**Background**

We build plate-cutting machines for steelwork and vehicle-body shops. These customers now weld long parts together from short blanks, because their laser cutters end at 6 m. They need an open large-format fiber laser cutting gantry that cuts flat plate up to 3 m wide and 24 m long in one setting. We expect to sell ten a year.

**Goals**

- Cutting area 3 m x 24 m, with a 3 kW fiber laser.
- Travel at 60 m/min in both directions of the plate, with 5 m/s² of acceleration.
- Contours true to 0.3 mm over any metre.
- Plate load of 785 kg/m², laid on by crane.
- Plate support no higher than 450 mm, so that people can step up and pick parts.
- 5 kg in reserve at the tool mount, beyond the cutting head, for later heads.
- Works cost of 90,000 euros, bought laser equipment included.

**Constraints**

- The floor strip is 32 m x 5.5 m. Its concrete may be 10 mm out of level.
- No piece or pre-built unit is longer than 6 m, and the crane for erection lifts 2 t.
- Supply is three-phase 380 V, 20 kW at most. Mains and cutting gas come up at one point beside the machine.
- The machine runs two shifts in spatter, slag and grinding dust.
- The site provides a screened, guarded area for the open Class 4 beam. Neither laser (IEC 60825-1) nor drives may run while that area is open.
- We are a plate and sheet-metal shop with some machining. Our laser table takes 2.5 m, and our longest mill reaches just under 3 m in one setting.

**Design reasoning**

## What the brief asks of the structure

The loads differ widely. The table takes 785 kg/m², or 58 kN on a length of 2.5 m. The cutting head needs only a light, quick and straight-running carrier. I reckon the moving gantry at 1.8 t, to be weighed. At 5 m/s² it needs 1,800 x 5 = 9 kN along the plate.

## Keeping crane blows away from the guides

| Choice | Taken | Alternative | Why it loses |
|---|---|---|---|
| What moves | gantry over a fixed table | moving table | needs 2 x 24 = 48 m of floor; we have 32 m |
| Where the gantry runs | two floor beds apart from the table | rails on the table's sides | plate blows and slag heat would reach the guides |
| Long guide | machined 24 kg/m rail and wheels | profile guides | two 27 m runs and their finer seats strain the cost aim |
| Laser source | on the gantry | on the floor | its fiber would also run through the 14.4 m long chain |

Source and chiller add 205 kg to the gantry, which costs 205 x 5 = 1 kN of thrust. I accept that.

The rails are 3,940 mm apart. The drives hang inboard of them and clear the 3,240 mm table by about 70 mm. The long cable chain lies just outside the left rail. It is fed near the middle of its travel, so it need only be a little more than half as long as the travel.

## Twenty-seven metres of straight track from 5 m lengths

Each bed is five 5 m segments and one of 2.5 m, in 200 x 200 x 8 tube, bolted and dowelled end to end. Feet stand at most 1,250 mm apart, with jack screws that give 30 mm of lift.

Rail and rack lie against the two sides of one land. The land is milled and ground on the welded segment, so welding can't disturb it. Seat strips are at most 2,736 mm long, within the mill's reach. Rail joints fall half-way between bed joints, and a rack bridges every bed joint.

Only the right end carriage has guide rollers on the rail head. The left one has plain wheels, so the gauge may vary without jamming the gantry. Rollers under both rail heads keep the wheels down when the gantry speeds up.

## Driving both sides without play

One drive would skew a gantry this wide, so each side has a 3 kW servo, a 10:1 reducer and a 24-tooth pinion of 38.2 mm pitch radius.

- **Thrust:** if one side carries 60 % of the mass, it needs 5.4 kN. Peak thrust is 3 x 9.55 x 10 x 0.95 / 0.0382 = 7.1 kN.
- **Speed:** 3,000 rpm gives 5 x 240 = 1,200 mm/s; 1,000 is asked.

A fixed mesh would need play for every error in the rack. Here the drive plate swings on a pin on the rack's pitch line, where thrust has no lever, and a spring closes the mesh. The spring gives 99 x 15 x 208 / 100 = 3.09 kN at the teeth. At peak thrust they part with 7.125 x tan 20° / cos 19.5° = 2.75 kN, so the mesh stays shut with the rack in its drawn place. Where the rack lies 2 mm further off, the spring gives only 99 x (15 - 4.2) x 2.08 = 2.2 kN, too little at peak thrust; its preload must be raised, or the drives' peak torque limited, before release.

## Bridge, carriage and head

The beam is a 250 x 150 x 12 tube laid flat, stiffest in the direction of travel. An 80 kg carriage at mid-span bends it by 785 x 3,940³ / (48 x 210,000 x 30.7 x 10⁶) = 0.16 mm, and the head's gap control follows that. Two 100 x 150 tubes behind it carry source, chiller and electrics.

The carriage runs on one size 25 guide on top of the beam and one on its front. A 1 kW servo with a 30-tooth pinion reaches 5 x 200 = 1,000 mm/s and gives 945 N rated; 80 kg at 5 m/s² needs 400 N.

The slide with head and reserve weighs less than 25 kg, or 245 N. A 400 W motor on a 16 x 10 screw gives 715 N, and its brake holds the slide without power.

## A table that can be emptied

Ten bays of 2.5 m stand on screw feet. Loose slats sit in comb frames, with slag trays hung between the bearers below. That stack puts the slat tips at 400 mm. For cleaning, the crane lifts a comb frame with its slats, then the trays.

## Materials and processes at ten a year

No piece justifies a mould or die. Sawn stock and laser-cut plate serve the cost aim.

| Pieces | Material | Process | What it asks of the shape |
|---|---|---|---|
| Tubes of beds, bridge and cover frame | S235 | sawn, welded | closed tubes need vent holes |
| Rail, rack and X guide seats | S235 | milled and ground after welding | 5 mm of stock |
| End carriages | S235 | laser-cut, welded | axle holes reamed in line |
| Slats, combs | S235 | punched; laser-cut | flat, cheap to replace |
| Wheels | C45 | turned, hardened, ground | both bearing seats open outward |
| X and Z carriage plates | 6061-T6 | milled, anodised | flat plates, screwed |
| Most covers | DC01 | laser-cut, folded | 1.5 mm, open folds |
| Hold-down sleeves | phosphor bronze | turned | one diameter and a flange |
| Rail scrapers | brass | laser-cut | slotted for setting |

Rails, racks, guides, servos, head, source, chiller, CNC and chains are bought.

## Stopping the beam and the gantry

Three stop buttons and the site's area interlock lie in series in two channels. Opening them cuts the laser interlock, gas and Z brake supply at once and brakes the drives. Half a second later the drives lose their torque. From 1 m/s the gantry stops in 1 / 5 = 0.2 s.

The long axis has limit switches 250 mm ahead of its shock absorbers; braking takes 100 mm. A runaway at 1.2 m/s and peak thrust brings 0.6 x 1,800 x 1.2² / 2 + 7,125 x 0.075 = 1,312 J to the absorber on the heavier side. One of 750 J would bear only 1 m/s at rated thrust, with 0.6 x 900 + 2,375 x 0.075 = 718 J, so M45 absorbers of 2,000 J for emergency stops are fitted. An even force would be 1,312 / 0.075 = 17.5 kN; I reckon with 21 kN. It bends the end carriage's 50 x 25 mm buffer block with 21,000 x 31 / 5,208 = 125 MPa, and pulls at a 5 mm weld across the stop's foot with 21,000 x 58 / (50 x 53 x 5) = 92 MPa. Tipping puts about 5 kN on a roller under the rail head, which it bears, as cam followers of size 35 have a static rating of over 10 kN. On X, peak thrust would bring 80 x 1² / 2 + 3 x 945 x 0.02 = 97 J to an absorber of 70 J; that drive's torque limit is therefore set to its rated 945 N, which leaves 40 + 19 = 59 J.

## Cables, assembly and service

Mains, gas and the interlock cable pass through the long chain. A second chain serves the carriage and a third the slide. A timed pump oils racks, guide blocks and ball nut.

Beds are levelled first, then rails, racks and table are set. The end carriages go on, then the welded bridge, the X and Z axes, the cabinets and the covers. Rear doors lift off for access to source and switchgear.

## Check against the brief

| Target | Verdict |
|---|---|
| 3 x 24 m | met: 3,010 x 24,200 mm between limit switches; the software limits on X leave 3,010 - 2 x 5 = 3,000 mm, with no margin |
| 60 m/min | met on both axes; X has no margin |
| 5 m/s² | thrust met on the reckoned mass; along the plate only in bursts, as 5.4 kN a side exceeds the rated 2.4 kN, and with the beam on not up to full speed, as 9 kN x 1 m/s = 9 kW exceeds the capped draw; with the beam off, suction fan and idling source must leave 9 kW plus the drives' losses, to be checked |
| 0.3 mm per metre | to be tested |
| 785 kg/m² | not shown: an end bearer with a quarter of a bay's load sees about 150 MPa at rest, but could sag over 10 mm and load the combs more, and the blow of a plate laid on by crane comes on top; the end bearers need feet under their span, as the inner ones have, then bearers and combs must be reckoned with that blow and tested |
| Support up to 450 mm | met: 400 mm |
| 5 kg reserve | met: under 245 of 715 N |
| 32 x 5.5 m | met without suction: 28.1 x 4.73 m; room for its ducts and filter is to be checked |
| 6 m pieces, 2 t crane | met: 5 m, and the long chain comes rolled up; the bare bridge is about 0.8 t |
| Floor 10 mm out | met: beds 30 mm; table feet 15 mm with 20 mm of thread left |
| 380 V, 20 kW | met without suction, by a cap: 9 + 3 + 7.4 + 0.2 = 19.6 kW at rated output, the drives lose more than the 0.4 kW left, and their peaks come on top; so the CNC, by its limits on speed and acceleration, caps their draw at what the rest leaves, 20 - 9 - 3 - 0.2 = 7.8 kW less the suction fan's share with the beam on, which slows quick contours; whether the fan leaves enough to cut by is to be checked |
| Area interlock | met: in both stop channels |
| Dust and spatter | to be tested: scrapers, bellows, closed switchgear |
| Shop's reach | met for laser-cut pieces up to 2,488 mm and single milled seats up to 2,736 mm; but on the welded parts the seats stand in line over 4,972 mm (bed segment) and 3,360 mm (bridge), which takes two settings of the mill, and how these are lined up has to be worked out; the 3,120 mm slag trays and the 3,980 mm front panel would be too long for the laser table, so each is welded from two lengths, with the seam beside the trays' middle rib and the panel's cable slot |
| 90,000 euros | not costed; rail with wheels, sawn stock and flat sheet serve it |

Weak spots, of which I accept all but the first:

- Fume extraction is missed: the model has none, and that holds up its release. People breathe the fume for two shifts, so the bays need a filter and suction ducts that open only under the head; air flow, power, room and price have to be worked out.
- Trays come out only after the comb frame above them.
- The X limit switches stand only 25 mm ahead of their shock absorbers, so software limits, set 5 mm inside the switches, act first.
- The chain trough runs 605 mm past the beds, and the floor must reach that far.

design.py (build123d, millimetres) builds the pieces and their assembly, and ends with product, the parts list, where each made piece names the folder of its shop programs. Its other words: bodies: what moves as one, the first standing still; joins: how the copies of a body hold; joints: a tree, each at 0 in the pose drawn; stops: copies that meet at the end of a range; couples: gears, screws, belts and cables; springs: their two ends; cables: drawn only; order: each copy with the way it comes from, and how far; show: about six seconds of the product at work; slings: cloth or cord fast to two bodies; carries: the load of its use; yearly: how many are made in a year; spec: the ratings, loads, sizes and flows of such a product; drives: what moves each axis; tools: tool points with their payload. Part 1 of 6:

FILE: design.py
"""Ground-rail fiber laser plate cutter, 3 m x 24 m: slat table, two rail beds, and a gantry that carries its own source, chiller and electrics."""
import math

from build123d import *


# ---- Stock
T15, T19, T30, T48, T64, T95, T127 = 1.52, 1.9, 3.04, 4.76, 6.35, 9.53, 12.7  # sheet and plate gauges
CLEAR = {3: 3.4, 4: 4.5, 5: 5.5, 6: 6.6, 8: 9, 10: 11, 12: 13.5, 16: 18}  # ISO 273 clearance holes
PITCH = {3: 0.5, 4: 0.7, 5: 0.8, 6: 1, 8: 1.25, 10: 1.5, 12: 1.75, 16: 2, 20: 2.5}  # ISO coarse threads
LEAD_IN = 0.5  # chamfer at the mouth of a bored seat
SHEET_FIT = 0.25  # a side, where a folded sheet goes between two others
SHEET_BREAK = 0.3  # ground off the cut edges of sheet and plate that a hand meets, before coating
SEAT_STOCK, LEDGE = 5, 3  # taken off each guide and rack seat after welding, and the shoulder left beside it
CAP_HEAD = {3: 5.5, 4: 7, 5: 8.5, 6: 10, 8: 13, 10: 16, 12: 18}  # ISO 4762
BUTTON_HEAD = {4: (7.6, 2.2), 5: (9.5, 2.75), 6: (10.5, 3.3)}  # ISO 7380
HEXAGON = {5: (8, 3.5, 4.7), 6: (10, 4, 5.2), 8: (13, 5.3, 6.8), 10: (16, 6.4, 8.4), 12: (18, 7.5, 10.8), 16: (24, 10, 14.8), 20: (30, 12.5, 18)}  # flats, head, nut

# ---- Table; a bay's origin is on the floor under its middle
BAYS, BAY_L, TABLE_W, TABLE_H = 10, 2500, 3240, 400
SKIRT_H, SKIRT_T = 250, 6
TABLE_UNDER = TABLE_H - SKIRT_H
CHANNEL_L, CHANNEL_W = BAY_L - 2 * SKIRT_T, 50
TABLE_IN = TABLE_W - 2 * CHANNEL_W
RIM_W, RIM_T, RIM_SCREWS, RIM_PITCH = 40, 3, 4, 760
RIM_HOLE = 6.2  # wide for its M5, so that the end screws go in with 1.2 of error in their distance
VENT_D, VENT_Z, VENT_PITCH = 60, 235, 94
VENT_GROUPS = ((-792, 7), (0, 8), (792, 7))  # middle, count
SEAM_BOLT_X, SEAM_BOLT_Z = 1125, 285
BEARER, BEARERS, BEARER_PITCH = (80, 100, 4), 4, 800
BEARER_TOP = TABLE_UNDER + BEARER[1]
LEG_D, LEG_H, LEG_X, LEG_Y, LEG_THREAD = 40, 90, 1050, 900, 45
FOOT_D, FOOT_H = 90, 95
TRAY_L, TRAY_W, TRAY_H, TRAY_LIP, TRAY_R = 3120, 712, 90, 28, 5
TRAY_RIBS, TRAY_RIB_PITCH, TRAY_EYES, CRANE_EYE = 3, 780, 500, 36
TRAY_SEAM = 30  # a tray is welded from two lengths that the laser table takes, beside its middle rib
TIE_W, TIE_T, TIE_L = 30, 6, 3040
COMBS, COMB_PITCH, COMB_L, COMB_H, COMB_SLOT = 5, 750, 2484, 100, (4.4, 3.4)
COMB_EYES, COMB_HOLE_Z, COMB_STUD_Y = 1330, 45, 105  # a crane lifts the frame with its slats in it
SLATS, SLAT_PITCH, SLAT_L, SLAT_H = 35, 70, 3134, 80
TEETH, TOOTH_PITCH, TOOTH_H, TOOTH_TIP = 55, 57, 32, 4

# ---- Rail beds; a segment's origin is on the floor under the rail, with +x outboard
GAUGE, BED_START, BED_L, BEDS, SHORT_BED_L = 3940, -120, 5000, 5, 2500
TRACK_L = BEDS * BED_L + SHORT_BED_L
BED_TUBE = (200, 200, 8)
SOLE, SOLE_PITCH, SOLE_INSET = (360, 120, 16), 1250, 100
SOLE_GAP, ANCHOR_X, ANCHOR_Y, ANCHOR_H = 4, 150, 28, 72  # the beds are drawn as at the floor's highest spot; elsewhere they are jacked and shimmed
JACK_L, SHIM_D, ANCHOR_HOLE, ANCHOR_WASHER = 50, 46, 25, (17, 50, 5)  # 30 of lift, and 4.5 each way in plan
BED_UNDER = SOLE_GAP + SOLE[2]
BED_TOP = BED_UNDER + BED_TUBE[1]
FLANGE_W, FLANGE_EAR, FLANGE_BOLTS = 280, 160, (240, 110)  # the ears pass under the pinion guard
FLANGE_T, FLANGE_DOWEL_Z, FLANGE_DOWEL_L = 12.3, 27, 20  # welded on bolted in pairs, with the segments in line, and ground after
SEAT_X, SEAT_T = (-120, 100), 15
SEAT_SPLIT = 250  # from a long segment's middle; seats and pads are lengths that the router reaches
SEAT_TOP = BED_TOP + SEAT_T
LAND_TOP = SEAT_TOP + LEDGE
RAIL_H, RAIL_HEAD, RAIL_FOOT, RAIL_WEB = 100, (48, 28), (90, 10), 11  # 24 kg/m rail, machined
RAIL_L, RAIL_INSET, RAIL_PLAY = BED_L, 14, 1  # the rails' joints lie half-way between the beds'
SHORT_RAIL_L = SHORT_BED_L - 2 * RAIL_INSET
FISHPLATE, FISHPLATE_Z, FISH_PITCH, JOINT_CLAMPS = (10, 240, 35), 45, 60, 120
RAIL_TOP = SEAT_TOP + RAIL_H
CLAMP, CLAMP_X, CLAMP_LIP, CLAMP_PITCH = (46, 40, 20), 60, 10, 830
SHORT_CLAMP_PITCH = 760  # leaves room for limit dog and stop
CLAMP_HEEL, CLAMP_RELIEF = 8, 1.5  # a clamp bears on its heel and on the rail's foot alone
EARTH_STUD, EARTH_L, EARTH_INSET = 8, 35, 32
HELIX, PRESSURE, BACKLASH = 19.528, 20, 0.02  # helical racks; the X mesh is set to this, and springs close the Y meshes
Y_RACK = dict(module=3, pitch=10, side=29, length=2500, screw=8, screws=10, step=250, teeth=24)
Y_PITCH_X = -123  # the rack's pitch line
Y_RACKS, Y_RACK_INSET, RACK_PIN, RACK_PIN_Y = 10, 1000, (10, 40), 1000  # a rack bridges every bed joint
Y_STOP, Y_STOP_X, Y_BUFFER_Z = (58, 50, 90), 76, 296
BUFFER_BLOCK = (50, 25, 200)  # leads the shock absorber's 21 kN into the end carriage's frame
Y_BUFFER = dict(thread=45, pitch=1.5, body=150, rod=14, cap=(38, 12), stroke=75, proud=5, nut=(54, 10))
DOG, DOG_X, Y_OVERRUN = (10, 340, 70), -67, 250  # the limit switch trips so far ahead of the buffer, and stays on its dog to the end

# ---- Axes, as drawn and their travel from there
GANTRY_Y, Y_RANGE = 11440, (-10700, 14000)
CARRIAGE_X, X_STROKE = -740, 3060
X_RANGE = (-X_STROKE / 2 - CARRIAGE_X, X_STROKE / 2 - CARRIAGE_X)
Z_RANGE = (-200, 50)

# ---- Bought drive parts
Y_MOTOR = dict(flange=130, ear=12, length=188, pilot=110, circle=145, screw=8, shaft=24, key=8, reach=50)  # 3 kW
X_MOTOR = dict(flange=80, ear=8, length=155, pilot=70, circle=90, screw=6, shaft=19, key=6, reach=35)  # 1 kW
Z_MOTOR = dict(flange=60, ear=7, length=150, pilot=50, circle=70, screw=5, shaft=14, reach=30)  # 400 W with brake
Y_REDUCER = dict(body=120, length=190, pilot=90, circle=108, screw=8, shaft=32, key=10, end=12, motor=Y_MOTOR, rack=Y_RACK)
X_RACK = dict(module=2, pitch=20 / 3, side=24, length=1680, screw=6, screws=7, step=250, teeth=30)
X_REDUCER = dict(body=82, length=120, pilot=50, circle=70, screw=6, shaft=20, key=6, end=6, motor=X_MOTOR, rack=X_RACK)
RATIO, SHOULDER, PINION_L, PILOT_H, SOCKET_L, PLAY = 10, 8, 63, 3, 14, 0.04
X_GUIDE = dict(length=3340, w=23, h=22, waist=16.6, screw=6, sink=9, high=40, gap=5.5, block=(84, 48, 58), holes=35, deep=8)  # size 25
Z_GUIDE = dict(length=400, w=15, h=15, waist=11, screw=4, sink=5.3, high=28, gap=4.3, block=(61.4, 34, 39.4), holes=26, deep=6)  # size 15
GUIDE_PITCH = 60
KEY_RISE, KEY_TOP_GAP = {6: 2.5, 8: 3, 10: 3}, 0.3  # DIN 6885 keys, by width
Y_WASHER, X_WASHER, SCREW_COLLAR = (13, 40, 6), (6.4, 25, 2), (12.1, 17, 6)  # bore, outside, width
WHEEL_BEARING, FIXED_BEARING, LOOSE_BEARING = (25, 33.6, 52, 15), (12, 17.5, 28, 8), (10, 15.1, 26, 8)  # 6205, 7001, 6000
WHEEL_SEAT = WHEEL_BEARING[2] - 0.02  # N7, against a shoulder
LOOSE_SEAT, LOOSE_JOURNAL = LOOSE_BEARING[2] - 0.01, LOOSE_BEARING[0] + 0.01  # K7 and k6
SENSOR_D, SENSOR_L, SENSOR_GAP = 12, 66, 2  # each target passes across its sensor's face
X_OVERRUN, Z_OVERRUN = 25, 10  # from a limit switch to its buffer
CLINCH_HOLE, STANDOFF_H, LOCK_NUT = 6.4, 10, (19, 8)
GROMMET, DECK_GROMMET, GROMMET_LIP = (35, 28), (60, 52), 6  # hole and bore

# ---- End carriages; the origin is on the rail head under the middle, with +x outboard
TRUCK_Y, TRUCK_L, TRUCK_W, TRUCK_H, TRUCK_UNDER, TRUCK_TOP_T = 320, 1120, 180, 235, 5, 20
CHEEK_L, CHEEK_TOP, TRUCK_IN = TRUCK_L - 2 * T95, TRUCK_H - TRUCK_TOP_T, TRUCK_W - 2 * T95
WHEEL_D, WHEEL_W, WHEELBASE = 125, 50, 860
AXLE_HEAD, AXLE_THREAD, AXLE_RELIEF = (36, 10), (20, 1.5, 26), (17.6, 4)
AXLE_D, AXLE_SHANK = WHEEL_BEARING[0] - 0.02, TRUCK_W - 2
SPACER_D, SPACER_BORE = 33, 25.5
ROLLER_D, ROLLER_W, ROLLER_STUD, ROLLER_BLOCK = 35, 18, 16, (50, 20)  # size 35 cam followers
ECCENTRIC, THROW, ROLLER_Z = (20, 14), 1, 2  # the guide rollers' collars set them against the rail
ROLLER_X, ROLLER_Y = (RAIL_HEAD[0] + ROLLER_D) / 2, (CHEEK_L - ROLLER_BLOCK[0]) / 2
HOOK, HOOK_L, HOOK_BLOCK, HOOK_SCREWS, HOOK_SCREW_ZS = (16, 136), 100, (56, 40), 50, (30, 54)
HOOK_Y, HOOK_Z = (TRUCK_L - HOOK_L) / 2, -RAIL_HEAD[1] - ROLLER_D / 2
SCRAPER, SCRAPER_SCREWS, SCRAPER_SCREW_Z = (52, 50), 28, 36
Y_PINION_X = Y_PITCH_X - Y_RACK["teeth"] * Y_RACK["pitch"] / math.tau
SHELF, SHELF_Z, SHELF_HOLE, GUSSET_H = (170, 320), -53, 100, 200
GUSSET_PITCH, BULKHEAD_GAP = SHELF[1] - T95, 10  # the gap under the top plate clears its welds and dowels
APRON_L, APRON_FOOT, APRON_R = 360, SHELF_Z - T127 / 2, 10  # it ends half-way down the shelf's edge, and is welded to it from below
CHEEK_WINDOW, CHEEK_WINDOW_AT = (70, 100), (500, 75)
GUARD_W, GUARD_XS, GUARD_FLOOR, GUARD_LIP = 108, (-56, 31), -70, 24
# Each Y drive swings on a pin on the rack's pitch line, where the thrust has no lever, and follows its rack 2 mm either way.
# Its spring gives 99 N/mm x 15 x 208 / 100 = 3090 N at the teeth, which part with 2750 N at peak thrust.
Y_PLATE, PIVOT, SWING, SWING_CLEAR = (124, 240, 25), (Y_PITCH_X - Y_PINION_X, -100, 0), 1.2, 4  # degrees: to the spring's cap, and out of mesh without the sleeves
PIVOT_BUSH, PIVOT_SPIGOT, PIVOT_H = (25, 28, 15), 23, 18
PIVOT_PIN = (PIVOT_BUSH[0] - 0.03, PIVOT_SPIGOT + 0.05, 12.5)  # journal, pressed spigot and its length
SWING_PLAY = 0.15  # between the drive plate and the sleeves' flanges; plate and sleeve use up 0.12 of it at worst
HOLD_DOWNS, SLEEVE, SLEEVE_FLANGE, SLEEVE_HOLE = ((-40, 74, 0), (40, 74, 0), (-20, -90, 0)), (10.5, 16, Y_PLATE[2] + SWING_PLAY), (34, 5), 24
MESH_SPRING, SPRING_FREE, SPRING_AT, SPRING_NOTCH = (12.6, 24, 61), 76, (25, 108, Y_PLATE[2] / 2), 19  # bore, outside, fitted length
SPRING_PIN, SPRING_SPIGOT, SPRING_CAP, MESH_LUG, MESH_LUG_X, MESH_SCREW = (10, 70), (12, 8), (6, 3), (20, 30, 25), -72, (10, 70)
SWING_GAP = (SPRING_AT[1] + SPRING_PIN[0] / 2 - PIVOT[1]) * math.radians(SWING)  # the spring's pin meets the cap before a tooth can jump

# ---- Gantry; the origin is in the cover's front plane, level with the beam's underside
BEAM_SEAT_T, BEAM_SEAT_BOLTS, BEAM_SEAT_YS, BEAM_DOWELS = 20, 110, (-42, 320, 622), (150, 500)
GANTRY_Z = RAIL_TOP + TRUCK_H + BEAM_SEAT_T
COVER_W, COVER_D, COVER_TOP, COVER_FOOT, COVER_WRAP = 4180, 760, 770, 155, 100  # the front stops short of the corners
BRIDGE_L = COVER_W - 2 * (T15 + T95)
BEAM, BEAM_FRONT = (250, 150, 12), -335
PAD_L, PAD_T, TOP_PAD, FRONT_PAD_W = X_RACK["length"], 10, (-310, -210), 40
TOP_GUIDE_Y, FRONT_GUIDE_Z, X_PITCH_Y = -285, 45, -216
PAD_TOP = BEAM[1] + PAD_T
X_STOP, X_STOP_Z, X_STOP_SCREWS = (40, 30, 55), 99, (20, 38)
X_BUFFER = dict(thread=20, pitch=1.5, body=80, rod=6, cap=(16, 8), stroke=20, proud=5, nut=(24, 6))
SENSOR_LUG, X_SENSOR_Y = (25, (-10, 80), 12), -358
DECK_TUBE, JOIST, JOISTS, JOIST_PITCH = (100, 150, 5), (60, 60, 4), 6, 600
DECK_D, DECK_TOP, DECK_EARTH = COVER_D - 2 * T15, BEAM[1] + T30, (400, 400)
DECK_HOLE_X, DECK_HOLE_Y = 1660, {-1: 200, 1: 470}  # left: before the source; right: behind the cabinet
FRAME, LONG_RIM, CROSS_BAR, CROSS_BAR_X, BRACE_LEG = (40, 40, 3), (40, 40, 5), (80, 40, 3), 695, 250
STUD, STUD_XS = (20, 20, 2), (200, 990, 1285, 1580, 1875)
POST_H = COVER_TOP - FRAME[1] - DECK_TOP
LID, LIDS, LID_PITCH, LID_Z, LID_SCREWS, HAND_HOLE = 170, 6, 690, 445, 144, 110
CABLE_SLOT, CABLE_SLOT_AT = (220, 30), (-100, 174)
PANEL_SEAM = 100  # the front panel too is welded from two lengths, beside its cable slot
FIBER_R, FIBER_HOLE = 100, (-450, 0, 178)  # the fiber's least bend radius
PANEL_FOOT, INLET_YS, INLET_Z, OVER_HOSE = 140, (110, 170), 230, 10  # the area interlock's cable shares the gas hose's grommet
DOOR_W, DOOR_FOOT, DOOR_SCREWS, DOOR_VENTS = 1324, 100, 580, (24, 50, 12, 300)
DOOR_LIP, DOOR_HOOK, DOOR_HANDLES, DOOR_HANDLE_Z, HANDLE = 38, (1100, 45, 20), 700, 600, (120, 40, 10)
STOP_BOX, STOP_BOX_AT, STOP_BOX_SCREWS, STOP_GLAND = (64, 64, 50), (2024, 640), 84, 16  # on the cover's rear corners
BELLOWS_Y, BELLOWS_Z, FOLD, FOLDS = (-370, -127), (-45, 186), 35, 64
BELLOWS_RIM, BELLOWS_GUIDE, BELLOWS_PLAY = FOLD + 1, (8, 20), 2  # the rear leg hooks behind a bar on the beam
BELLOWS_SCREWS = ((-395, 130), (-240, 210), (-140, 210))  # y, z
CAP_FRONT, CAP_TOP, CAP_LIP = -412, 226, 30
CAP_EDGE = ((CAP_FRONT + 4, -110), (-20, -110), (20, -200, 20), (380, -200, 20), (420, -150), (680, -150, 20), (700, -50), (830, -50, 20), (830, 130, 20), (COVER_D, 154), (-2, 154), (BELLOWS_Y[1] + BELLOWS_RIM + 5, CAP_TOP - 12))
CAP_SCREWS = ((-360, 30), (-300, 170), (70, 100), (380, 100), (620, 40))  # y, z
CAP_SPLIT = 40  # the left cover parts behind the console's flange
SOURCE, SOURCE_X, CHILLER, CHILLER_X, CABINET_Y, CABINET_LUG = (1040, 420, 650), -1300, (530, 420, 650), -145, 480, 22
PORTS, PORT_Z, PORT_PITCH, SKID_PITCH = 7, 110, 70, 200

# ---- Cable chains: height, width, link pitch
Y_CHAIN, X_CHAIN, Z_CHAIN = (56, 110, 125), (40, 70, 62), (35, 64, 45)
LINK_WALL, CHAIN_END = 1.5, (35, 6)  # the links' ribs are left off
X_CHAIN_Y, X_CHAIN_Z, X_CHAIN_R, X_CHAIN_BEND, X_CHAIN_FOOT, X_CHAIN_END = -47, 155, 120, 720, 65, 140
Y_CHAIN_X, Y_CHAIN_R, Y_CHAIN_BEND, Y_CHAIN_END, Y_CHAIN_RAMP = -2235, 200, 20500, 800, 2200
Y_CHAIN_FEED = 15000
Z_CHAIN_TOP, Z_CHAIN_ENDS = 945, (550, 575)
TROUGH, TROUGHS, TROUGH_ANCHORS, TROUGH_GAP = (130, 2170, 115), 6, 1800, 400  # so many each side of the feed; they hold the chain's loop with the far shock absorbers pressed home
CLEAT, CLEAT_T, CLEAT_HOLE, GLIDE_BAR = 40, 4, 24, (25, 25, 3)
X_TRAY, TOW_ARM, FEED_PAD, FEED_BOX = (-220, 1890), (70, 12), (100, 30, 8), (160, 200, 110)
FEED_GLANDS, Y_CHAIN_LANES = ((34, 30), (34, -30), (20, 70)), (-Y_CHAIN[1] / 4, Y_CHAIN[1] / 4, -45)  # mains, gas and area interlock: diameter and y on the feed box, and x in the chain

# ---- X carriage; the origin is on the back of the Z body, at its foot
CARRIAGE_Y = BEAM_FRONT - PAD_T - X_GUIDE["high"]
CARRIAGE_W, PLATE_T, SADDLE_D, Z_BODY_H, X_BLOCKS = 200, 20, 284, 428, 104
SADDLE_Z = PAD_TOP + X_GUIDE["high"]
SADDLE_TOP = SADDLE_Z + PLATE_T
X_PINION_Y = X_PITCH_Y + X_RACK["teeth"] * X_RACK["pitch"] / math.tau - CARRIAGE_Y
X_PLATE, X_PLATE_BOLTS, X_PLATE_WASHER, SADDLE_HOLE = (96, 144, 12), (60, 116), (8.4, 16, 1.6), 78
RIB, RIB_X, RIB_FOOT_SCREWS, RIB_FACE_SCREWS = (130, 170, 12), 52, (25, 55), (45, 115)
STRIKER, STRIKER_SCREWS, SADDLE_SCREWS, POST_SCREWS = (120, 45, 45), 60, 40, 170
Z_GUIDE_X, Z_GUIDE_Z, GUIDE_SEAT, Z_BLOCK_ZS = 80, 212, (22, 30), (245, 330)
SCREW_Y, SCREW_D, SCREW_L, LEAD, JOURNALS = -46, 16, 336, 10, (36, 15, 11)
BALL_NUT, BALL_NUT_FLANGE, BALL_NUT_CIRCLE = (28, 47), (48, 40, 10), 38
SUPPORT, SUPPORT_SCREWS, TOP_SUPPORT_Z, Z_STOP_X = (96, 50, 20), 44, 351, 37
FIXED_SEAT = 2 * FIXED_BEARING[3] - 0.2  # the pair stands proud, so that the cap clamps it
BEARING_CAP, BEARING_CAP_SCREWS, COUPLING, Z_BUFFER = (40, 48), (22, 36), (32, 32, 11), (12, 20, 4)
SCREW_TOP = TOP_SUPPORT_Z + SUPPORT[2] - FIXED_SEAT
NUT_ZS = (SUPPORT[2] + Z_BUFFER[1] - Z_RANGE[0], TOP_SUPPORT_Z - Z_BUFFER[1] - Z_RANGE[1])
NUT_BACK, NUT_SCREWS, MOTOR_PLATE, MOTOR_PLATE_SCREWS = 22, (72, 20), (96, 76, 12), 78
SLIDE_Y = -PLATE_T - GUIDE_SEAT[1] - Z_GUIDE["high"]
SLIDE, SLIDE_Z, MAST_W = (196, 12, 190), 280, 70
HEAD_PLATE, HEAD_PLATE_SCREWS, HEAD_DOWELS, DOWEL_D = (136, 12, 180), (50, 156), 100, 10
DOWEL_SLOT = (DOWEL_D + 0.04, 14)  # across and along the line of the head dowels
HEAD_W, HEAD_BODY, HEAD_EARS, HEAD_EAR_ZS, HEAD_L, NOZZLE_Z = 90, (83, 356), 108, (202, 298), 400, 7
HEAD_Y = SLIDE_Y - SLIDE[1] - HEAD_PLATE[1] - HEAD_W / 2
HEAD_PORTS, HEAD_EAR_T, FIBER_PLUG = (-36, -20, 0, 20, 36), 10, 80
HOOD_Y, HOOD_H, HOOD_DOOR, KNOB_Y, KNOB_ZS = (-305, 365), 610, 100, -230, (45, 535)
HOOD_SCREW_Z, HOOD_WINDOW = 400, (100, 520, 85)
HOOD_FLOOR_BACK, HOOD_NOTCH, SHIELD_D, SHIELD_SCREWS = -128, (100, -206), 76, 80
NUT_FLOAT = 0.5  # the ball nut finds its place on the screw before it is tightened

# ---- Control panel; the origin is on the shelf, under the middle of the case's back
CONSOLE_AT, CONSOLE_W = (-2275, 10, 230), 320
CONSOLE_SHAPE = ((0, 460), (-185, 460), (-265, 150), (-330, 45), (-330, 0))  # y, z
CONSOLE_SHELF, PEDESTAL, PEDESTAL_H, PEDESTAL_Y = (360, 470), (200, 200, 5), 320, -130
PEDESTAL_FLANGE, PEDESTAL_BOLTS, PEDESTAL_BOLT_Z = (290, 80), (250, 44), 50
SCREEN, CNC, CNC_SCREWS, BUTTON_PITCH, BUTTON_HOLE = (246, 246), (290, 284, 45), 266, 54, 22.3  # IEC 60947-5-1 holes
SOFT_KEYS, SOFT_KEY, SOFT_KEY_PITCH, KEY_STRIP = 8, 16, 27, 24  # a column of keys right of the screen
BACK_SCREW_Y, BACK_SCREW_ZS, CONDUIT_AT, KEYBOARD = -18, (60, 400), (120, 130), (280, 110, 16)
KEYBOARD_Y, KEYBOARD_SCREWS = -395, 240

# ---- Switchgear: place along the mounting plate, then width, height and depth
GEAR_BOX, GEAR_BOX_AT, GEAR_BOX_R, GEAR_RIM, GEAR_SILL = (1300, 240, 520), (1240, 130), 4, 20, 50  # closed cabinet, clear of the hand holes
GEAR_PLATE, GEAR_PLATE_Z, PLATE_RAIL, PLATE_RAIL_ZS = (1250, 420), 88, (10, 25), (102, 478)
GEAR_Z, WIRING_Z, BREAKER_Z, GEAR_FACE = 135, 371, 410, T19 + PLATE_RAIL[0] + T30
GASKET = (16, 3)  # 4 mm foam, squeezed
FILTER, FILTER_HOLE, FILTER_DEPTHS, FILTER_ZS = 204, 177, (20, 85), {-1: 400, 1: 330}
GEAR = {"Main breaker": (-585, 75, 130, 70), "Line filter": (-503, 80, 180, 85), "Contactor": (-431, 55, 110, 110), "Terminal strip": (-275, 130, 60, 45),
        "Y drive": (-155, 95, 210, 190), "X drive": (50, 65, 170, 175), "Z drive": (122, 50, 170, 150), "Power supply": (195, 65, 125, 115),
        "Safety relay": (272, 70, 100, 115), "Bus coupler": (380, 120, 110, 55), "Load breakers": (-530, 126, 80, 70), "Drive breakers": (-240, 144, 80, 70),
        "Neutral bar": (-80, 110, 40, 40), "Earth bar": (80, 110, 40, 40)}
TWIN_PITCH = {"Y drive": 110, "Contactor": 58}
ENTRY, ENTRY_Z, ENTRY_GRID = (196, 92), 63, (8, 24, 22)  # the cable entry's window; holes in a row, and their pitches
ENTRIES = {"conduit": 20, "mains": 18, "source": 14, "X power": 9, "Z power": 9, "Y left power": 12, "chiller": 10, "Y right power": 12,
           "head": 8, "X encoder": 7, "Z encoder": 7, "laser command": 7, "laser interlock": 5, "Y left encoder": 8, "earth": 6, "Y right encoder": 8,
           "Z limit": 4, "X limit 1": 5, "chiller alarm": 5, "gas shut-off": 5, "gas pressure": 5, "left stop": 6, "X limit 2": 5, "Y limit 1": 5,
           "Y limit 2": 5, "oil pump": 5, "right stop": 6, "area interlock": 7}  # the cables' diameters
BOARD, BOARD_SCREWS, BOARD_X = (160, 90, 1.6), (150, 80), 535
BOARD_HEAD, BOARD_FOOT = (55, -20), (60, 42, 24, 6, -12, -44, -60, -29)  # terminals: supply, coupler; five limit switches, brake, valve, safety contact
OIL_PUMP, OIL_PUMP_AT, OIL_NOZZLE_Y = (150, 120, 240), (360, 570), 135
OIL_BLOCK, OIL_BLOCK_SCREWS, OIL_BLOCK_Y, OIL_BLOCK_Z, OIL_X, OIL_Y, OIL_WAY = (68, 22, 12), 56, 45, 440, 86, 9, 4.5
VALVE, VALVE_AT, VALVE_PLUG_X = (110, 50, 45), (-580, 400), 28

X, Y, Z = Vector(1, 0, 0), Vector(0, 1, 0), Vector(0, 0, 1)
ORIGIN, SIDES, CUT = [(0, 0, 0)], (-1, 1), Mode.SUBTRACT


# ---- Patterns and features
def row(count, pitch, middle=0):
    return [middle + (k - (count - 1) / 2) * pitch for k in range(count)]


def about(middle, size):
    return middle - size / 2, middle + size / 2


def grid(xs, ys, zs):
    """Every point with one of these x, y and z."""
    xs, ys, zs = ([v] if isinstance(v, (int, float)) else v for v in (xs, ys, zs))
    return [(x, y, z) for x in xs for y in ys for z in zs]


def square(side, z):
    return grid(about(0, side), about(0, side), z)


def facing(way, points, frames=(Location(),)):
    """A place at each point of each frame, with its z along way."""
    return [frame * Location(Plane(p, X if abs(way.X) < 0.5 else Y, way)) for frame in frames for p in points]


def block(xs, ys, zs, mode=Mode.ADD):
    """A box between limits; a single number is a size about zero."""
    spans = [about(0, v) if isinstance(v, (int, float)) else sorted(v) for v in (xs, ys, zs)]
    with Locations(tuple((a + b) / 2 for a, b in spans)):
        Box(*(b - a for a, b in spans), mode=mode)


def rods(d, points, way, length, mode=Mode.ADD):
    with Locations(*facing(way, points)):
        Cylinder(d / 2, length, align=(Align.CENTER, Align.CENTER, Align.MIN), mode=mode)


def holes(d, points, way, depth):
    rods(d, points, way, depth, CUT)


def bored_seat(d, mouth, way, depth):
    holes(d, [mouth], way, depth)
    with Locations(*facing(way, [mouth])):
        Cone(d / 2 + LEAD_IN, d / 2, LEAD_IN, align=(Align.CENTER, Align.CENTER, Align.MIN), mode=CUT)


def counterbores(screw, points, way, depth):
    """Clearance holes that sink a cap screw's head 1 mm."""
    holes(CLEAR[screw], points, way, depth)
    holes(CAP_HEAD[screw] + 1, points, way, screw + 1)


def window(w, h, r, points, way, depth):
    """Cuts round-cornered openings; with r = None, slots."""
    with BuildSketch(*facing(way, points), mode=Mode.PRIVATE) as sketch:
        RectangleRounded(w, h, r) if r else SlotOverall(max(w, h), min(w, h), rotation=90 * (h > w))
    extrude(sketch.sketch, depth, dir=way, mode=CUT)


def outline(points, plane=Plane.XY):
    """A polygon; a third number rounds that corner."""
    if sum(a[0] * b[1] - a[1] * b[0] for a, b in zip(points, points[1:] + points[:1])) < 0:
        points = points[::-1]
    with BuildSketch(plane, mode=Mode.PRIVATE) as sketch:
        Polygon(*[p[:2] for p in points], align=None)
        for u, v, r in (p for p in points if len(p) == 3):
            fillet(sketch.vertices().sort_by_distance((u, v, 0))[0], r)
    return sketch.sketch


def folded(points, t, plane=Plane.XY, radius=None):
    """The section of a bent sheet: one face runs through the points, and the metal lies to its left."""
    ways = [(Vector(b) - Vector(a)).normalized() for a, b in zip(points, points[1:])]
    inside, near, far = radius or math.ceil(t), [], []
    for p, a, b in zip(points, ways[:1] + ways, ways + ways[-1:]):
        q, turn = Vector(p) + Z.cross(a + b) * (t / (1 + a.dot(b))), a.cross(b).Z
        radii = [(), ()] if abs(turn) < 1e-6 else [(inside + t,), (inside,)][::1 if turn > 0 else -1]
        near.append((*p, *radii[0]))
        far.append((q.X, q.Y, *radii[1]))
    return outline(near + far[::-1], plane)


def hollow(section, plane=Plane.XY):
    """A cold-formed hollow section, EN 10219."""
    w, h, wall = section
    with BuildSketch(plane, mode=Mode.PRIVATE) as sketch:
        RectangleRounded(w, h, 2 * wall)
        RectangleRounded(w - 2 * wall, h - 2 * wall, wall, mode=CUT)
    return sketch.sketch


def angle_bar(w, h, wall, length):
    extrude(outline([(0, 0), (w, 0), (w, wall), (wall, wall), (wall, h), (0, h)], Plane.XZ), length / 2, both=True)


def hexagon(flats, z=0):
    with BuildSketch(Plane.XY.offset(z), mode=Mode.PRIVATE) as sketch:
        RegularPolygon(flats / 2, 6, major_radius=False)
    return sketch.sketch


def turned(points):
    """Revolves a profile of (diameter, z) about z."""
    revolve(outline([(d / 2, z) for d, z in points], Plane.XZ), Axis.Z)


# ---- Standard parts
def make_cap_screw(d, length):
    with BuildPart() as screw:
        rods(d, ORIGIN, -Z, length)
        rods(CAP_HEAD[d], ORIGIN, Z, d)
        extrude(hexagon(0.8 * d, d), -0.55 * d, mode=CUT)
    return screw.part


def make_button_screw(d, length):
    head, high = BUTTON_HEAD[d]
    with BuildPart() as screw:
        turned([(0, -length), (d, -length), (d, 0), (head, 0), (head, 0.25 * high), (0.55 * head, high), (0, high)])
        extrude(hexagon(0.6 * d, high), -0.6 * high, mode=CUT)
    return screw.part


def make_bolt(d, length):
    with BuildPart() as bolt:
        rods(d, ORIGIN, -Z, length)
        extrude(hexagon(HEXAGON[d][0]), HEXAGON[d][1])
    return bolt.part


def make_nut(d, thin=False):
    with BuildPart() as nut:
        extrude(hexagon(HEXAGON[d][0]), d / 2 if thin else HEXAGON[d][2])
        Hole(d / 2)
    return nut.part


def make_ring(bore, d, width):
    with BuildPart() as ring:
        rods(d, ORIGIN, Z, width)
        Hole(bore / 2)
    return ring.part


def make_pin(d, length):
    with BuildPart() as pin:
        rods(d + 0.01, ORIGIN, Z, length)  # m6
        chamfer(pin.edges().filter_by(GeomType.CIRCLE), 0.5)
    return pin.part


def make_buffer(d, high, stud):
    with BuildPart() as buffer:
        rods(d, ORIGIN, Z, high)
        chamfer(buffer.edges().sort_by(Axis.Z)[-1], d / 10)
        rods(stud, ORIGIN, -Z, 2 * stud)
    return buffer.part


def damper_reach(size):
    """From the face of its stop to the tip of a shock absorber."""
    return size["proud"] + size["stroke"] + size["cap"][1]


def make_damper_rod(size, play=0):
    tip, rod, piston = size["proud"] + size["stroke"], size["rod"] + play, size["rod"] + 6 + play
    with BuildPart() as plunger:
        turned([(0, -25), (piston, -25), (piston, -15), (rod, -15), (rod, tip), (0, tip)])
    return plunger.part


def make_damper_cap(size):
    with BuildPart() as cap:
        rods(size["cap"][0], [(0, 0, damper_reach(size))], -Z, size["cap"][1])
        chamfer(cap.edges().sort_by(Axis.Z)[-1], 2)
    return cap.part


def make_damper_body(size):
    with BuildPart() as body:
        rods(size["thread"], [(0, 0, size["proud"])], -Z, size["body"])
        add(make_damper_rod(size, PLAY), mode=CUT)
    return body.part


def make_damper_nut(size):
    with BuildPart() as nut:
        extrude(hexagon(size["nut"][0]), size["nut"][1])
        Hole(size["thread"] / 2)
    return nut.part


HANDLE_FEET = grid(about(0, HANDLE[0]), 0, 0)


def make_handle():
    span, high, d = HANDLE
    with BuildPart() as handle:
        with BuildLine(Plane.XZ) as bow:
            FilletPolyline((-span / 2, 0), (-span / 2, high), (span / 2, high), (span / 2, 0), radius=1.5 * d)
        with BuildSketch(Pos(HANDLE_FEET[0])):
            Circle(d / 2)
        sweep(path=bow.line)
        holes(5, HANDLE_FEET, Z, 12)
    return handle.part


def handle_screws(y, z):
    return grid([x for middle in about(0, DOOR_HANDLES) for x in about(middle, HANDLE[0])], y, z)


def make_clinch_nut():
    with BuildPart() as nut:
        turned([(5, -0.9), (CLINCH_HOLE, -0.9), (CLINCH_HOLE, 0), (8.7, 0), (8.7, 2), (5, 2)])
    return nut.part


def make_thumb_screw():
    with BuildPart() as screw:
        turned([(0, -8), (5, -8), (5, 0), (10, 0), (10, 7.5), (20, 7.5), (20, 11), (19, 11.5), (0, 11.5)])
    return screw.part


def make_standoff():
    with BuildPart() as standoff:
        extrude(hexagon(5.5), STANDOFF_H)
        rods(3, ORIGIN, -Z, 6)
        holes(3, [(0, 0, STANDOFF_H)], -Z, 7)
    return standoff.part


def make_grommet(size=GROMMET, t=T15):
    (hole, bore), flange, lip = size, size[0] + GROMMET_LIP, size[0] + GROMMET_LIP / 3
    with BuildPart() as grommet:
        turned([(bore, 2), (flange, 2), (flange, 0), (hole, 0), (hole, -t), (lip, -t), (lip, -t - 2), (bore, -t - 2)])
    return grommet.part


def make_deck_grommet():
    return make_grommet(DECK_GROMMET, T30)


def make_slot_grommet():
    w, h = CABLE_SLOT
    with BuildPart() as grommet:
        for z, thick, more in ((0, 2, GROMMET_LIP), (-T15, T15, 0), (-T15 - 2, 2, GROMMET_LIP / 3)):
            with BuildSketch(Plane.XY.offset(z)):
                SlotOverall(w + more, h + more)
            extrude(amount=thick)
        window(w - 4, h - 4, None, [(0, 0, 2)], -Z, T15 + 4)
    return grommet.part


def make_screw_lock_nut():
    flats, high = LOCK_NUT
    with BuildPart() as nut:
        block(flats, flats, (0, high))
        chamfer(nut.edges().filter_by(Axis.Z), 2)
        Hole(FIXED_BEARING[0] / 2)
    return nut.part


def make_circlip():
    with BuildPart() as clip:
        add(make_ring(9.6, 13.2, 1))
        block(2.4, (-8, 0), 4, CUT)
    return clip.part


def make_limit_switch():
    with BuildPart() as switch:
        rods(SENSOR_D, ORIGIN, Z, SENSOR_L - 6)
        rods(SENSOR_D - 3, ORIGIN, Z, SENSOR_L)  # its plug
    return switch.part


# ---- Table
def make_side_channel():
    high = SKIRT_H - RIM_T
    with BuildPart() as channel:
        extrude(folded([(CHANNEL_W, high), (0, high), (0, 0), (CHANNEL_W, 0)], T48, Plane.XZ), CHANNEL_L / 2, both=True)
        holes(VENT_D, grid(0, [y for middle, count in VENT_GROUPS for y in row(count, VENT_PITCH, middle)], VENT_Z - TABLE_UNDER), X, T48)
        holes(5, grid(CHANNEL_W - RIM_W / 2, row(RIM_SCREWS, RIM_PITCH), high), -Z, T48)
        holes(CLEAR[EARTH_STUD], [(EARTH_INSET, 0, 0)], Z, T48)
    return channel.part


def make_rim_strip():
    with BuildPart() as strip:
        block(RIM_W, CHANNEL_L - 2, (-RIM_T, 0))
        holes(RIM_HOLE, grid(0, row(RIM_SCREWS, RIM_PITCH), 0), -Z, RIM_T)
    return strip.part


def make_end_skirt():
    with BuildPart() as skirt:
        block(TABLE_W, SKIRT_T, (0, SKIRT_H))
    return skirt.part


def make_bay_plate():
    with BuildPart() as plate:
        add(make_end_skirt())
        holes(CLEAR[12], grid(about(0, 2 * SEAM_BOLT_X), -SKIRT_T / 2, SEAM_BOLT_Z - TABLE_UNDER), Y, SKIRT_T)
    return plate.part


def make_bearer():
    with BuildPart() as bearer:
        extrude(hollow(BEARER, Plane.YZ), TABLE_IN / 2, both=True)
        holes(6, [(0, 0, -BEARER[1] / 2)], Z, BEARER[2])  # weld vent
    return bearer.part


def make_leg():
    with BuildPart() as leg:
        rods(LEG_D, ORIGIN, Z, LEG_H)
        holes(20, ORIGIN, Z, LEG_THREAD)
    return leg.part


def make_levelling_foot():
    with BuildPart() as foot:
        turned([(0, 0), (FOOT_D, 0), (FOOT_D, 8), (36, 22), (20, 22), (20, FOOT_H), (0, FOOT_H)])
        extrude(hexagon(HEXAGON[20][0], TABLE_UNDER - LEG_H), -10)  # its lock nut
    return foot.part


def tray_length(start, end):
    half = [(TRAY_W / 2, -TRAY_H), (TRAY_W / 2, 0), (TRAY_W / 2 + TRAY_LIP, 0)]
    extrude(folded([(-y, z) for y, z in half[::-1]] + half, T30, Plane.YZ.offset(start), TRAY_R), end - start)
    holes(8, grid([x for x in row(TRAY_RIBS, TRAY_RIB_PITCH) if start < x < end], -TRAY_W / 2, -TRAY_H / 2), Y, TRAY_W)  # place the ribs, and are plug-welded


def make_slag_tray():
    with BuildPart() as tray:
        tray_length(-TRAY_L / 2, TRAY_SEAM)
    return tray.part


def make_tray_extension():
    with BuildPart() as tray:
        tray_length(TRAY_SEAM, TRAY_L / 2)
    return tray.part


def tray_wall(t):
    half, floor = TRAY_W / 2 - T30, T30 - TRAY_H
    extrude(outline([(-half, 0), (-half, floor, TRAY_R), (half, floor, TRAY_R), (half, 0)], Plane.YZ), t / 2, both=True)


def make_tray_end():
    with BuildPart() as end:
        tray_wall(T30)
    return end.part


def make_tray_rib():
    """Ties the tray's walls, carries its floor, and takes the crane's hooks."""
    with BuildPart() as rib:
        tray_wall(T48)
        holes(CRANE_EYE, grid(-T48 / 2, about(0, TRAY_EYES), -CRANE_EYE), X, T48)
    return rib.part


def make_comb_tie():
    with BuildPart() as tie:
        block(TIE_L, TIE_W, (0, TIE_T))
    return tie.part


def make_comb():
    floor = TABLE_H - SLAT_H - BEARER_TOP - TIE_T
    mouth, root = COMB_SLOT
    slot = [(-mouth / 2, COMB_H), (-root / 2, floor), (root / 2, floor), (mouth / 2, COMB_H)]  # tapered, so that a slat drops in and reaches the floor
    edge = [(y + v, z) for y in row(SLATS, SLAT_PITCH) for v, z in slot]
    with BuildPart() as comb:
        extrude(outline([(-COMB_L / 2, 0), (-COMB_L / 2, COMB_H), *edge, (COMB_L / 2, COMB_H), (COMB_L / 2, 0)], Plane.YZ), T64 / 2, both=True)
        holes(CRANE_EYE, grid(-T64 / 2, about(0, COMB_EYES), COMB_HOLE_Z), X, T64)
        holes(CLEAR[EARTH_STUD], [(-T64 / 2, COMB_STUD_Y, COMB_HOLE_Z)], X, T64)
    return comb.part


def make_slat():
    wide, narrow = (TOOTH_PITCH - TOOTH_TIP) / 2, TOOTH_TIP / 2
    notch = [(-wide, SLAT_H), (-narrow, SLAT_H - TOOTH_H), (narrow, SLAT_H - TOOTH_H), (wide, SLAT_H)]
    edge = [(x + u, z) for x in row(TEETH - 1, TOOTH_PITCH) for u, z in notch]
    with BuildPart() as slat:
        extrude(outline([(-SLAT_L / 2, 0), (-SLAT_L / 2, SLAT_H), *edge, (SLAT_L / 2, SLAT_H), (SLAT_L / 2, 0)], Plane.XZ), T30 / 2, both=True)
    return slat.part


# ---- Rail beds
def clamp_row(length):
    """A long segment has a further pair of clamps at each side of its rail joint."""
    return row(4, SHORT_CLAMP_PITCH) if length == SHORT_BED_L else sorted(row(round(length / CLAMP_PITCH), CLAMP_PITCH) + row(2, JOINT_CLAMPS))


def rack_screws(rack, length):
    """Where the screws of a run of racks stand along it."""
    return [y for middle in row(round(length / rack["length"]), rack["length"]) for y in row(rack["screws"], rack["step"], middle)]


def rack_back(rack):
    """From a rack's pitch line to its screws."""
    return rack["side"] / 2 - 0.5


def make_bed_tube(length=BED_L):
    with BuildPart() as tube:
        extrude(hollow(BED_TUBE, Plane.XZ), length / 2 - FLANGE_T, both=True)
        holes(8, [(0, SOLE_PITCH / 2, -BED_TUBE[1] / 2)], Z, BED_TUBE[2])  # weld vent
    return tube.part


def make_short_bed_tube():
    return make_bed_tube(SHORT_BED_L)


RAIL_SEATS = ((SEAT_X[0], Y_PITCH_X + Y_RACK["side"] - Y_RACK["module"]), (-RAIL_FOOT[0] / 2, RAIL_FOOT[0] / 2 + RAIL_PLAY))
SEAT_SPANS = {"Joint seat": (BED_L, RAIL_INSET - BED_L / 2, SEAT_SPLIT), "Rail seat": (BED_L, SEAT_SPLIT, BED_L / 2 - RAIL_INSET),
              "Short rail seat": (SHORT_BED_L, *about(0, SHORT_RAIL_L))}  # the segment's length, and the seat's ends on it


def make_seat(length, start, end):
    """The rack's back and the rail's foot lie against the two sides of one land."""
    def on_seat(ys):
        return [y - (start + end) / 2 for y in ys if start < y < end]

    rack_x = Y_PITCH_X + rack_back(Y_RACK)
    with BuildPart() as seat:
        block(SEAT_X, end - start, (-SEAT_T, LEDGE))
        for xs in RAIL_SEATS:
            block(xs, length, (0, LEDGE), CUT)
        holes(12, grid(about(0, 2 * CLAMP_X), on_seat(clamp_row(length)), LEDGE), -Z, SEAT_T + LEDGE)
        holes(Y_RACK["screw"], grid(rack_x, on_seat(rack_screws(Y_RACK, length)), 0), -Z, SEAT_T)
        if length == BED_L:
            holes(RACK_PIN[0], grid(rack_x, on_seat(about(0, Y_RACK["length"])), 0), -Z, SEAT_T)
    return seat.part


def make_joint_seat():
    """Carries the joint of two rails."""
    return make_seat(*SEAT_SPANS["Joint seat"])


def make_rail_seat():
    return make_seat(*SEAT_SPANS["Rail seat"])


def make_short_rail_seat():
    return make_seat(*SEAT_SPANS["Short rail seat"])


def make_bed_flange():
    (x, y), ear = (v / 2 for v in BED_TUBE[:2]), FLANGE_EAR / 2
    half = [(x, -y, 10), (FLANGE_W / 2, -ear, 10), (FLANGE_W / 2, ear, 10), (x, y, 10)]
    with BuildPart() as flange:
        with BuildSketch():
            add(outline(half + [(-u, -v, r) for u, v, r in half]))
            with GridLocations(*FLANGE_BOLTS, 2, 2):
                Circle(CLEAR[12] / 2, mode=CUT)
            with GridLocations(FLANGE_BOLTS[0], 0, 2, 1):
                Circle(CLEAR[EARTH_STUD] / 2, mode=CUT)
            with GridLocations(FLANGE_BOLTS[0], 2 * FLANGE_DOWEL_Z, 2, 2):
                Circle(DOWEL_D / 2, mode=CUT)
        extrude(amount=FLANGE_T)
    return flange.part


def make_bed_cap():
    with BuildPart() as cap:
        with BuildSketch():
            RectangleRounded(*BED_TUBE[:2], 2 * BED_TUBE[2])
            Rectangle(RAIL_FOOT[0], BED_TUBE[1] / 2 + SEAT_T + RAIL_FOOT[1], align=(Align.CENTER, Align.MIN))  # the tab keeps the rail from creeping
        extrude(amount=T95)
    return cap.part


def make_sole_plate():
    with BuildPart() as plate:
        block(*SOLE[:2], (-SOLE[2], 0))
        holes(ANCHOR_HOLE, grid(about(0, 2 * ANCHOR_X), ANCHOR_Y, 0), -Z, SOLE[2])
        holes(16, grid(about(0, 2 * ANCHOR_X), -ANCHOR_Y, 0), -Z, SOLE[2])  # jack screws
    return plate.part


def make_jack_pad():
    """Lies on the floor under the jack screws, round the anchors' shims."""
    with BuildPart() as pad:
        block(*SOLE[:2], (0, SOLE_GAP))
        holes(SHIM_D + 1, grid(about(0, 2 * ANCHOR_X), ANCHOR_Y, 0), Z, SOLE_GAP)
    return pad.part


def make_anchor():
    """What stands above the floor of a bonded stud, with the shim that fills the grout gap."""
    with BuildPart() as anchor:
        turned([(0, 0), (SHIM_D, 0), (SHIM_D, SOLE_GAP), (16, SOLE_GAP), (16, ANCHOR_H), (0, ANCHOR_H)])
    return anchor.part


def make_small_anchor():
    """What stands above the floor of a hammer-set anchor."""
    with BuildPart() as anchor:
        turned([(0, -CLEAT_T), (8, -CLEAT_T), (8, 0), (17, 0), (17, 1.5), (9, 4), (0, 4)])
    return anchor.part

def fish_holes(length):
    return grid(-RAIL_WEB / 2, [s * (length / 2 - y) for s in SIDES for y in row(4, FISH_PITCH)[2:]], FISHPLATE_Z)


def make_rail(length):
    (head, crown), (foot, toe), web = RAIL_HEAD, RAIL_FOOT, RAIL_WEB / 2
    half = [(foot / 2, 0), (foot / 2, toe), (foot / 2 - CLAMP_LIP - 2, toe), (web + 5, 18), (web, 24), (web, RAIL_H - crown - 6), (web + 6, RAIL_H - crown),
            (head / 2, RAIL_H - crown), (head / 2, RAIL_H - 2), (head / 2 - 2, RAIL_H)]
    with BuildPart() as rail:
        extrude(outline(half + [(-x, z) for x, z in half[::-1]], Plane.XZ), length / 2, both=True)
        holes(10, fish_holes(length), X, RAIL_WEB)
    return rail.part


def make_fishplate():
    with BuildPart() as plate:
        block((-FISHPLATE[0], 0), *FISHPLATE[1:])
        holes(CLEAR[10], grid(0, row(4, FISH_PITCH), 0), -X, FISHPLATE[0])
    return plate.part


def make_rail_clamp():
    nose = RAIL_FOOT[0] / 2 - CLAMP_LIP - CLAMP_X
    with BuildPart() as clamp:
        block((nose, nose + CLAMP[0]), CLAMP[1], (0, CLAMP[2]))
        block((nose, nose + CLAMP_LIP), CLAMP[1], (0, RAIL_FOOT[1] - LEDGE), CUT)
        block((nose, nose + CLAMP[0] - CLAMP_HEEL), CLAMP[1], (0, CLAMP_RELIEF), CUT)
        holes(CLEAR[12], ORIGIN, Z, CLAMP[2])
    return clamp.part


def make_rack(rack):
    """Along y, with its pitch line on x = 0 and its teeth toward -x; half-way up, a gap lies at y = 0."""
    m, pitch, side, length = (rack[k] for k in ("module", "pitch", "side", "length"))
    slope, skew = math.tan(math.radians(PRESSURE)) / math.cos(math.radians(HELIX)), math.tan(math.radians(HELIX))
    gap = [(x, s * (pitch / 4 - x * slope)) for x, s in ((-m, -1), (1.25 * m, -1), (1.25 * m, 1), (-m, 1))]
    edge = [(x, y + v - skew * side / 2) for y in row(2 * round(length / pitch / 2) + 5, pitch) for x, v in gap]
    with BuildPart() as bar:
        extrude(outline([*edge, (side - m, edge[-1][1]), (side - m, edge[0][1])]), side * math.hypot(1, skew), dir=(0, skew, 1))
        block(3 * side, length, (0, side), Mode.INTERSECT)
        counterbores(rack["screw"], grid(rack_back(rack), rack_screws(rack, length), side), -Z, side)
    return bar.part


def make_y_rack():
    with BuildPart() as bar:
        add(make_rack(Y_RACK))
        holes(RACK_PIN[0], grid(rack_back(Y_RACK), about(0, 2 * RACK_PIN_Y), 0), Z, Y_RACK["side"])
    return bar.part


def make_y_stop():
    with BuildPart() as stop:
        block(Y_STOP[0], (-Y_STOP[1], 0), (0, Y_STOP[2]))
        holes(Y_BUFFER["thread"], [(0, 0, Y_BUFFER_Z - LAND_TOP)], -Y, Y_STOP[1])
    return stop.part


def make_limit_dog():
    with BuildPart() as dog:
        block(*DOG[:2], (0, DOG[2]))
    return dog.part


def make_chain_trough():
    w, length, high = TROUGH
    with BuildPart() as trough:
        extrude(folded([(-w / 2, high), (-w / 2, 0), (w / 2, 0), (w / 2, high)], T19, Plane.XZ, 4), length / 2, both=True)
    return trough.part


def make_trough_cleat():
    with BuildPart() as cleat:
        angle_bar(CLEAT, CLEAT, CLEAT_T, CLEAT)
        holes(CLEAR[8], [(CLEAT_HOLE, 0, 0)], Z, CLEAT_T)
    return cleat.part


def make_glide_bar():
    """Carries the chain's upper run where no lower run lies under it."""
    with BuildPart() as bar:
        angle_bar(*GLIDE_BAR, TROUGH[1])
    return bar.part


def make_feed_pad():
    with BuildPart() as pad:
        block(*FEED_PAD[:2], (0, FEED_PAD[2]))
        holes(5, grid(about(0, Y_CHAIN[1] / 2), 0, 0), Z, FEED_PAD[2])
    return pad.part


def make_feed_box():
    w, length, high = FEED_BOX
    with BuildPart() as box:
        block(w, length, (0, high))
        fillet(box.edges().filter_by(Axis.Z), 8)
        block(w + 4, length + 4, (high - 14, high - 11))  # the lid's rim
        block(40, length + 70, (0, CLEAT_T))
        holes(CLEAR[8], grid(0, about(0, length + 40), 0), Z, CLEAT_T)
        for d, y in FEED_GLANDS:
            rods(d, grid((-w / 2 - SOCKET_L, w / 2), y, T19 + Y_CHAIN[0] / 2), X, SOCKET_L)  # in and out
        rods(20, [(w / 2, 0, BED_UNDER / 2 + 2)], X, SOCKET_L)  # earth gland
        rods(64, [(0, 0, high)], Z, 6)
        block(14, 60, (high, high + 28))  # the isolator's handle
    return box.part


# ---- Servo drives; each stands on its mounting face, with its shaft downward
def bolt_circle(unit, z):
    return square(unit["circle"] / math.sqrt(2), z)


def motor_sockets(motor):
    """The mouths of the power and the encoder socket."""
    return grid(-motor["flange"] / 2 - SOCKET_L, 0, (motor["length"] - 55, motor["length"] - 16))


def rotor_shape(motor, play):
    d, core, top = motor["shaft"] + play, 0.5 * motor["flange"] + 20 * play, motor["length"] - 50
    turned([(0, -motor["reach"]), (d, -motor["reach"]), (d, 20 - play), (core, 20 - play), (core, top + play), (d, top + play), (d, top + 30 + play), (0, top + 30 + play)])


def make_motor(motor):
    side, length = motor["flange"], motor["length"]
    with BuildPart() as case:
        block(side, side, (0, length - 32))
        chamfer(case.edges().filter_by(Axis.Z), 0.31 * side)
        block(side, side, (0, motor["ear"]))
        rods(0.85 * side, ORIGIN, Z, length)  # encoder cap
        rods(motor["pilot"] - PLAY, ORIGIN, -Z, PILOT_H)
        rods(20, motor_sockets(motor), X, side / 2)
        holes(CLEAR[motor["screw"]], bolt_circle(motor, 0), Z, motor["ear"])
        add(make_rotor(motor, PLAY), mode=CUT)
    return case.part


def make_rotor(motor, play=0):
    with BuildPart() as rotor:
        rotor_shape(motor, play)
    return rotor.part


def make_keyed_rotor(motor):
    with BuildPart() as rotor:
        rotor_shape(motor, 0)
        block((0, motor["shaft"] / 2 + KEY_RISE[motor["key"]]), motor["key"], (2 - motor["reach"], -10))
    return rotor.part


def make_reducer_input(unit, play=0):
    """The hub for the motor's shaft, with the sun gear drawn plain."""
    motor, top = unit["motor"], unit["length"]
    hub, sun, floor = motor["shaft"] + 16 + play, 14 + play, top - motor["reach"] - 8 - play
    with BuildPart() as shaft:
        turned([(0, 0.3 * top + 0.5), (sun, 0.3 * top + 0.5), (sun, floor), (hub, floor), (hub, top - 8 + play), (0, top - 8 + play)])
        if not play:
            holes(motor["shaft"], [(0, 0, top)], -Z, motor["reach"])
            block((0, motor["shaft"] / 2 + KEY_RISE[motor["key"]] + KEY_TOP_GAP), motor["key"], (top - motor["reach"], top), CUT)
    return shaft.part


def make_reducer_output(unit, play=0):
    """The planet carrier with its keyed shaft."""
    d, neck, carrier, top, tip = unit["shaft"] - 0.02, unit["shaft"] + 10 + play, 0.7 * unit["body"] + 20 * play, 0.3 * unit["length"] + 20 * play, 1 - SHOULDER - PINION_L
    with BuildPart() as shaft:
        turned([(0, tip), (d, tip), (d, -SHOULDER), (neck, -SHOULDER), (neck, 20 - play), (carrier, 20 - play), (carrier, top), (0, top)])
        block((0, d / 2 + KEY_RISE[unit["key"]]), unit["key"], (tip + 5, tip + 50))
        holes(unit["end"], [(0, 0, tip)], Z, 24)
    return shaft.part


def make_reducer(unit):
    motor, top = unit["motor"], unit["length"]
    with BuildPart() as housing:
        block(motor["flange"], motor["flange"], (top - motor["reach"], top))
        chamfer(housing.edges().filter_by(Axis.Z), 4)
        rods(unit["body"], ORIGIN, Z, top - motor["reach"])
        rods(unit["pilot"] - PLAY, ORIGIN, -Z, PILOT_H)
        holes(motor["pilot"], [(0, 0, top)], -Z, PILOT_H + 1)
        holes(motor["shaft"] + 8, [(0, 0, top)], -Z, 10)
        holes(unit["screw"], bolt_circle(unit, 0), Z, 16)
        holes(motor["screw"], bolt_circle(motor, top), -Z, 16)
        add([make_reducer_input(unit, PLAY), make_reducer_output(unit, PLAY)], mode=CUT)
    return housing.part


def pitch_radius(rack):
    return rack["teeth"] * rack["pitch"] / math.tau
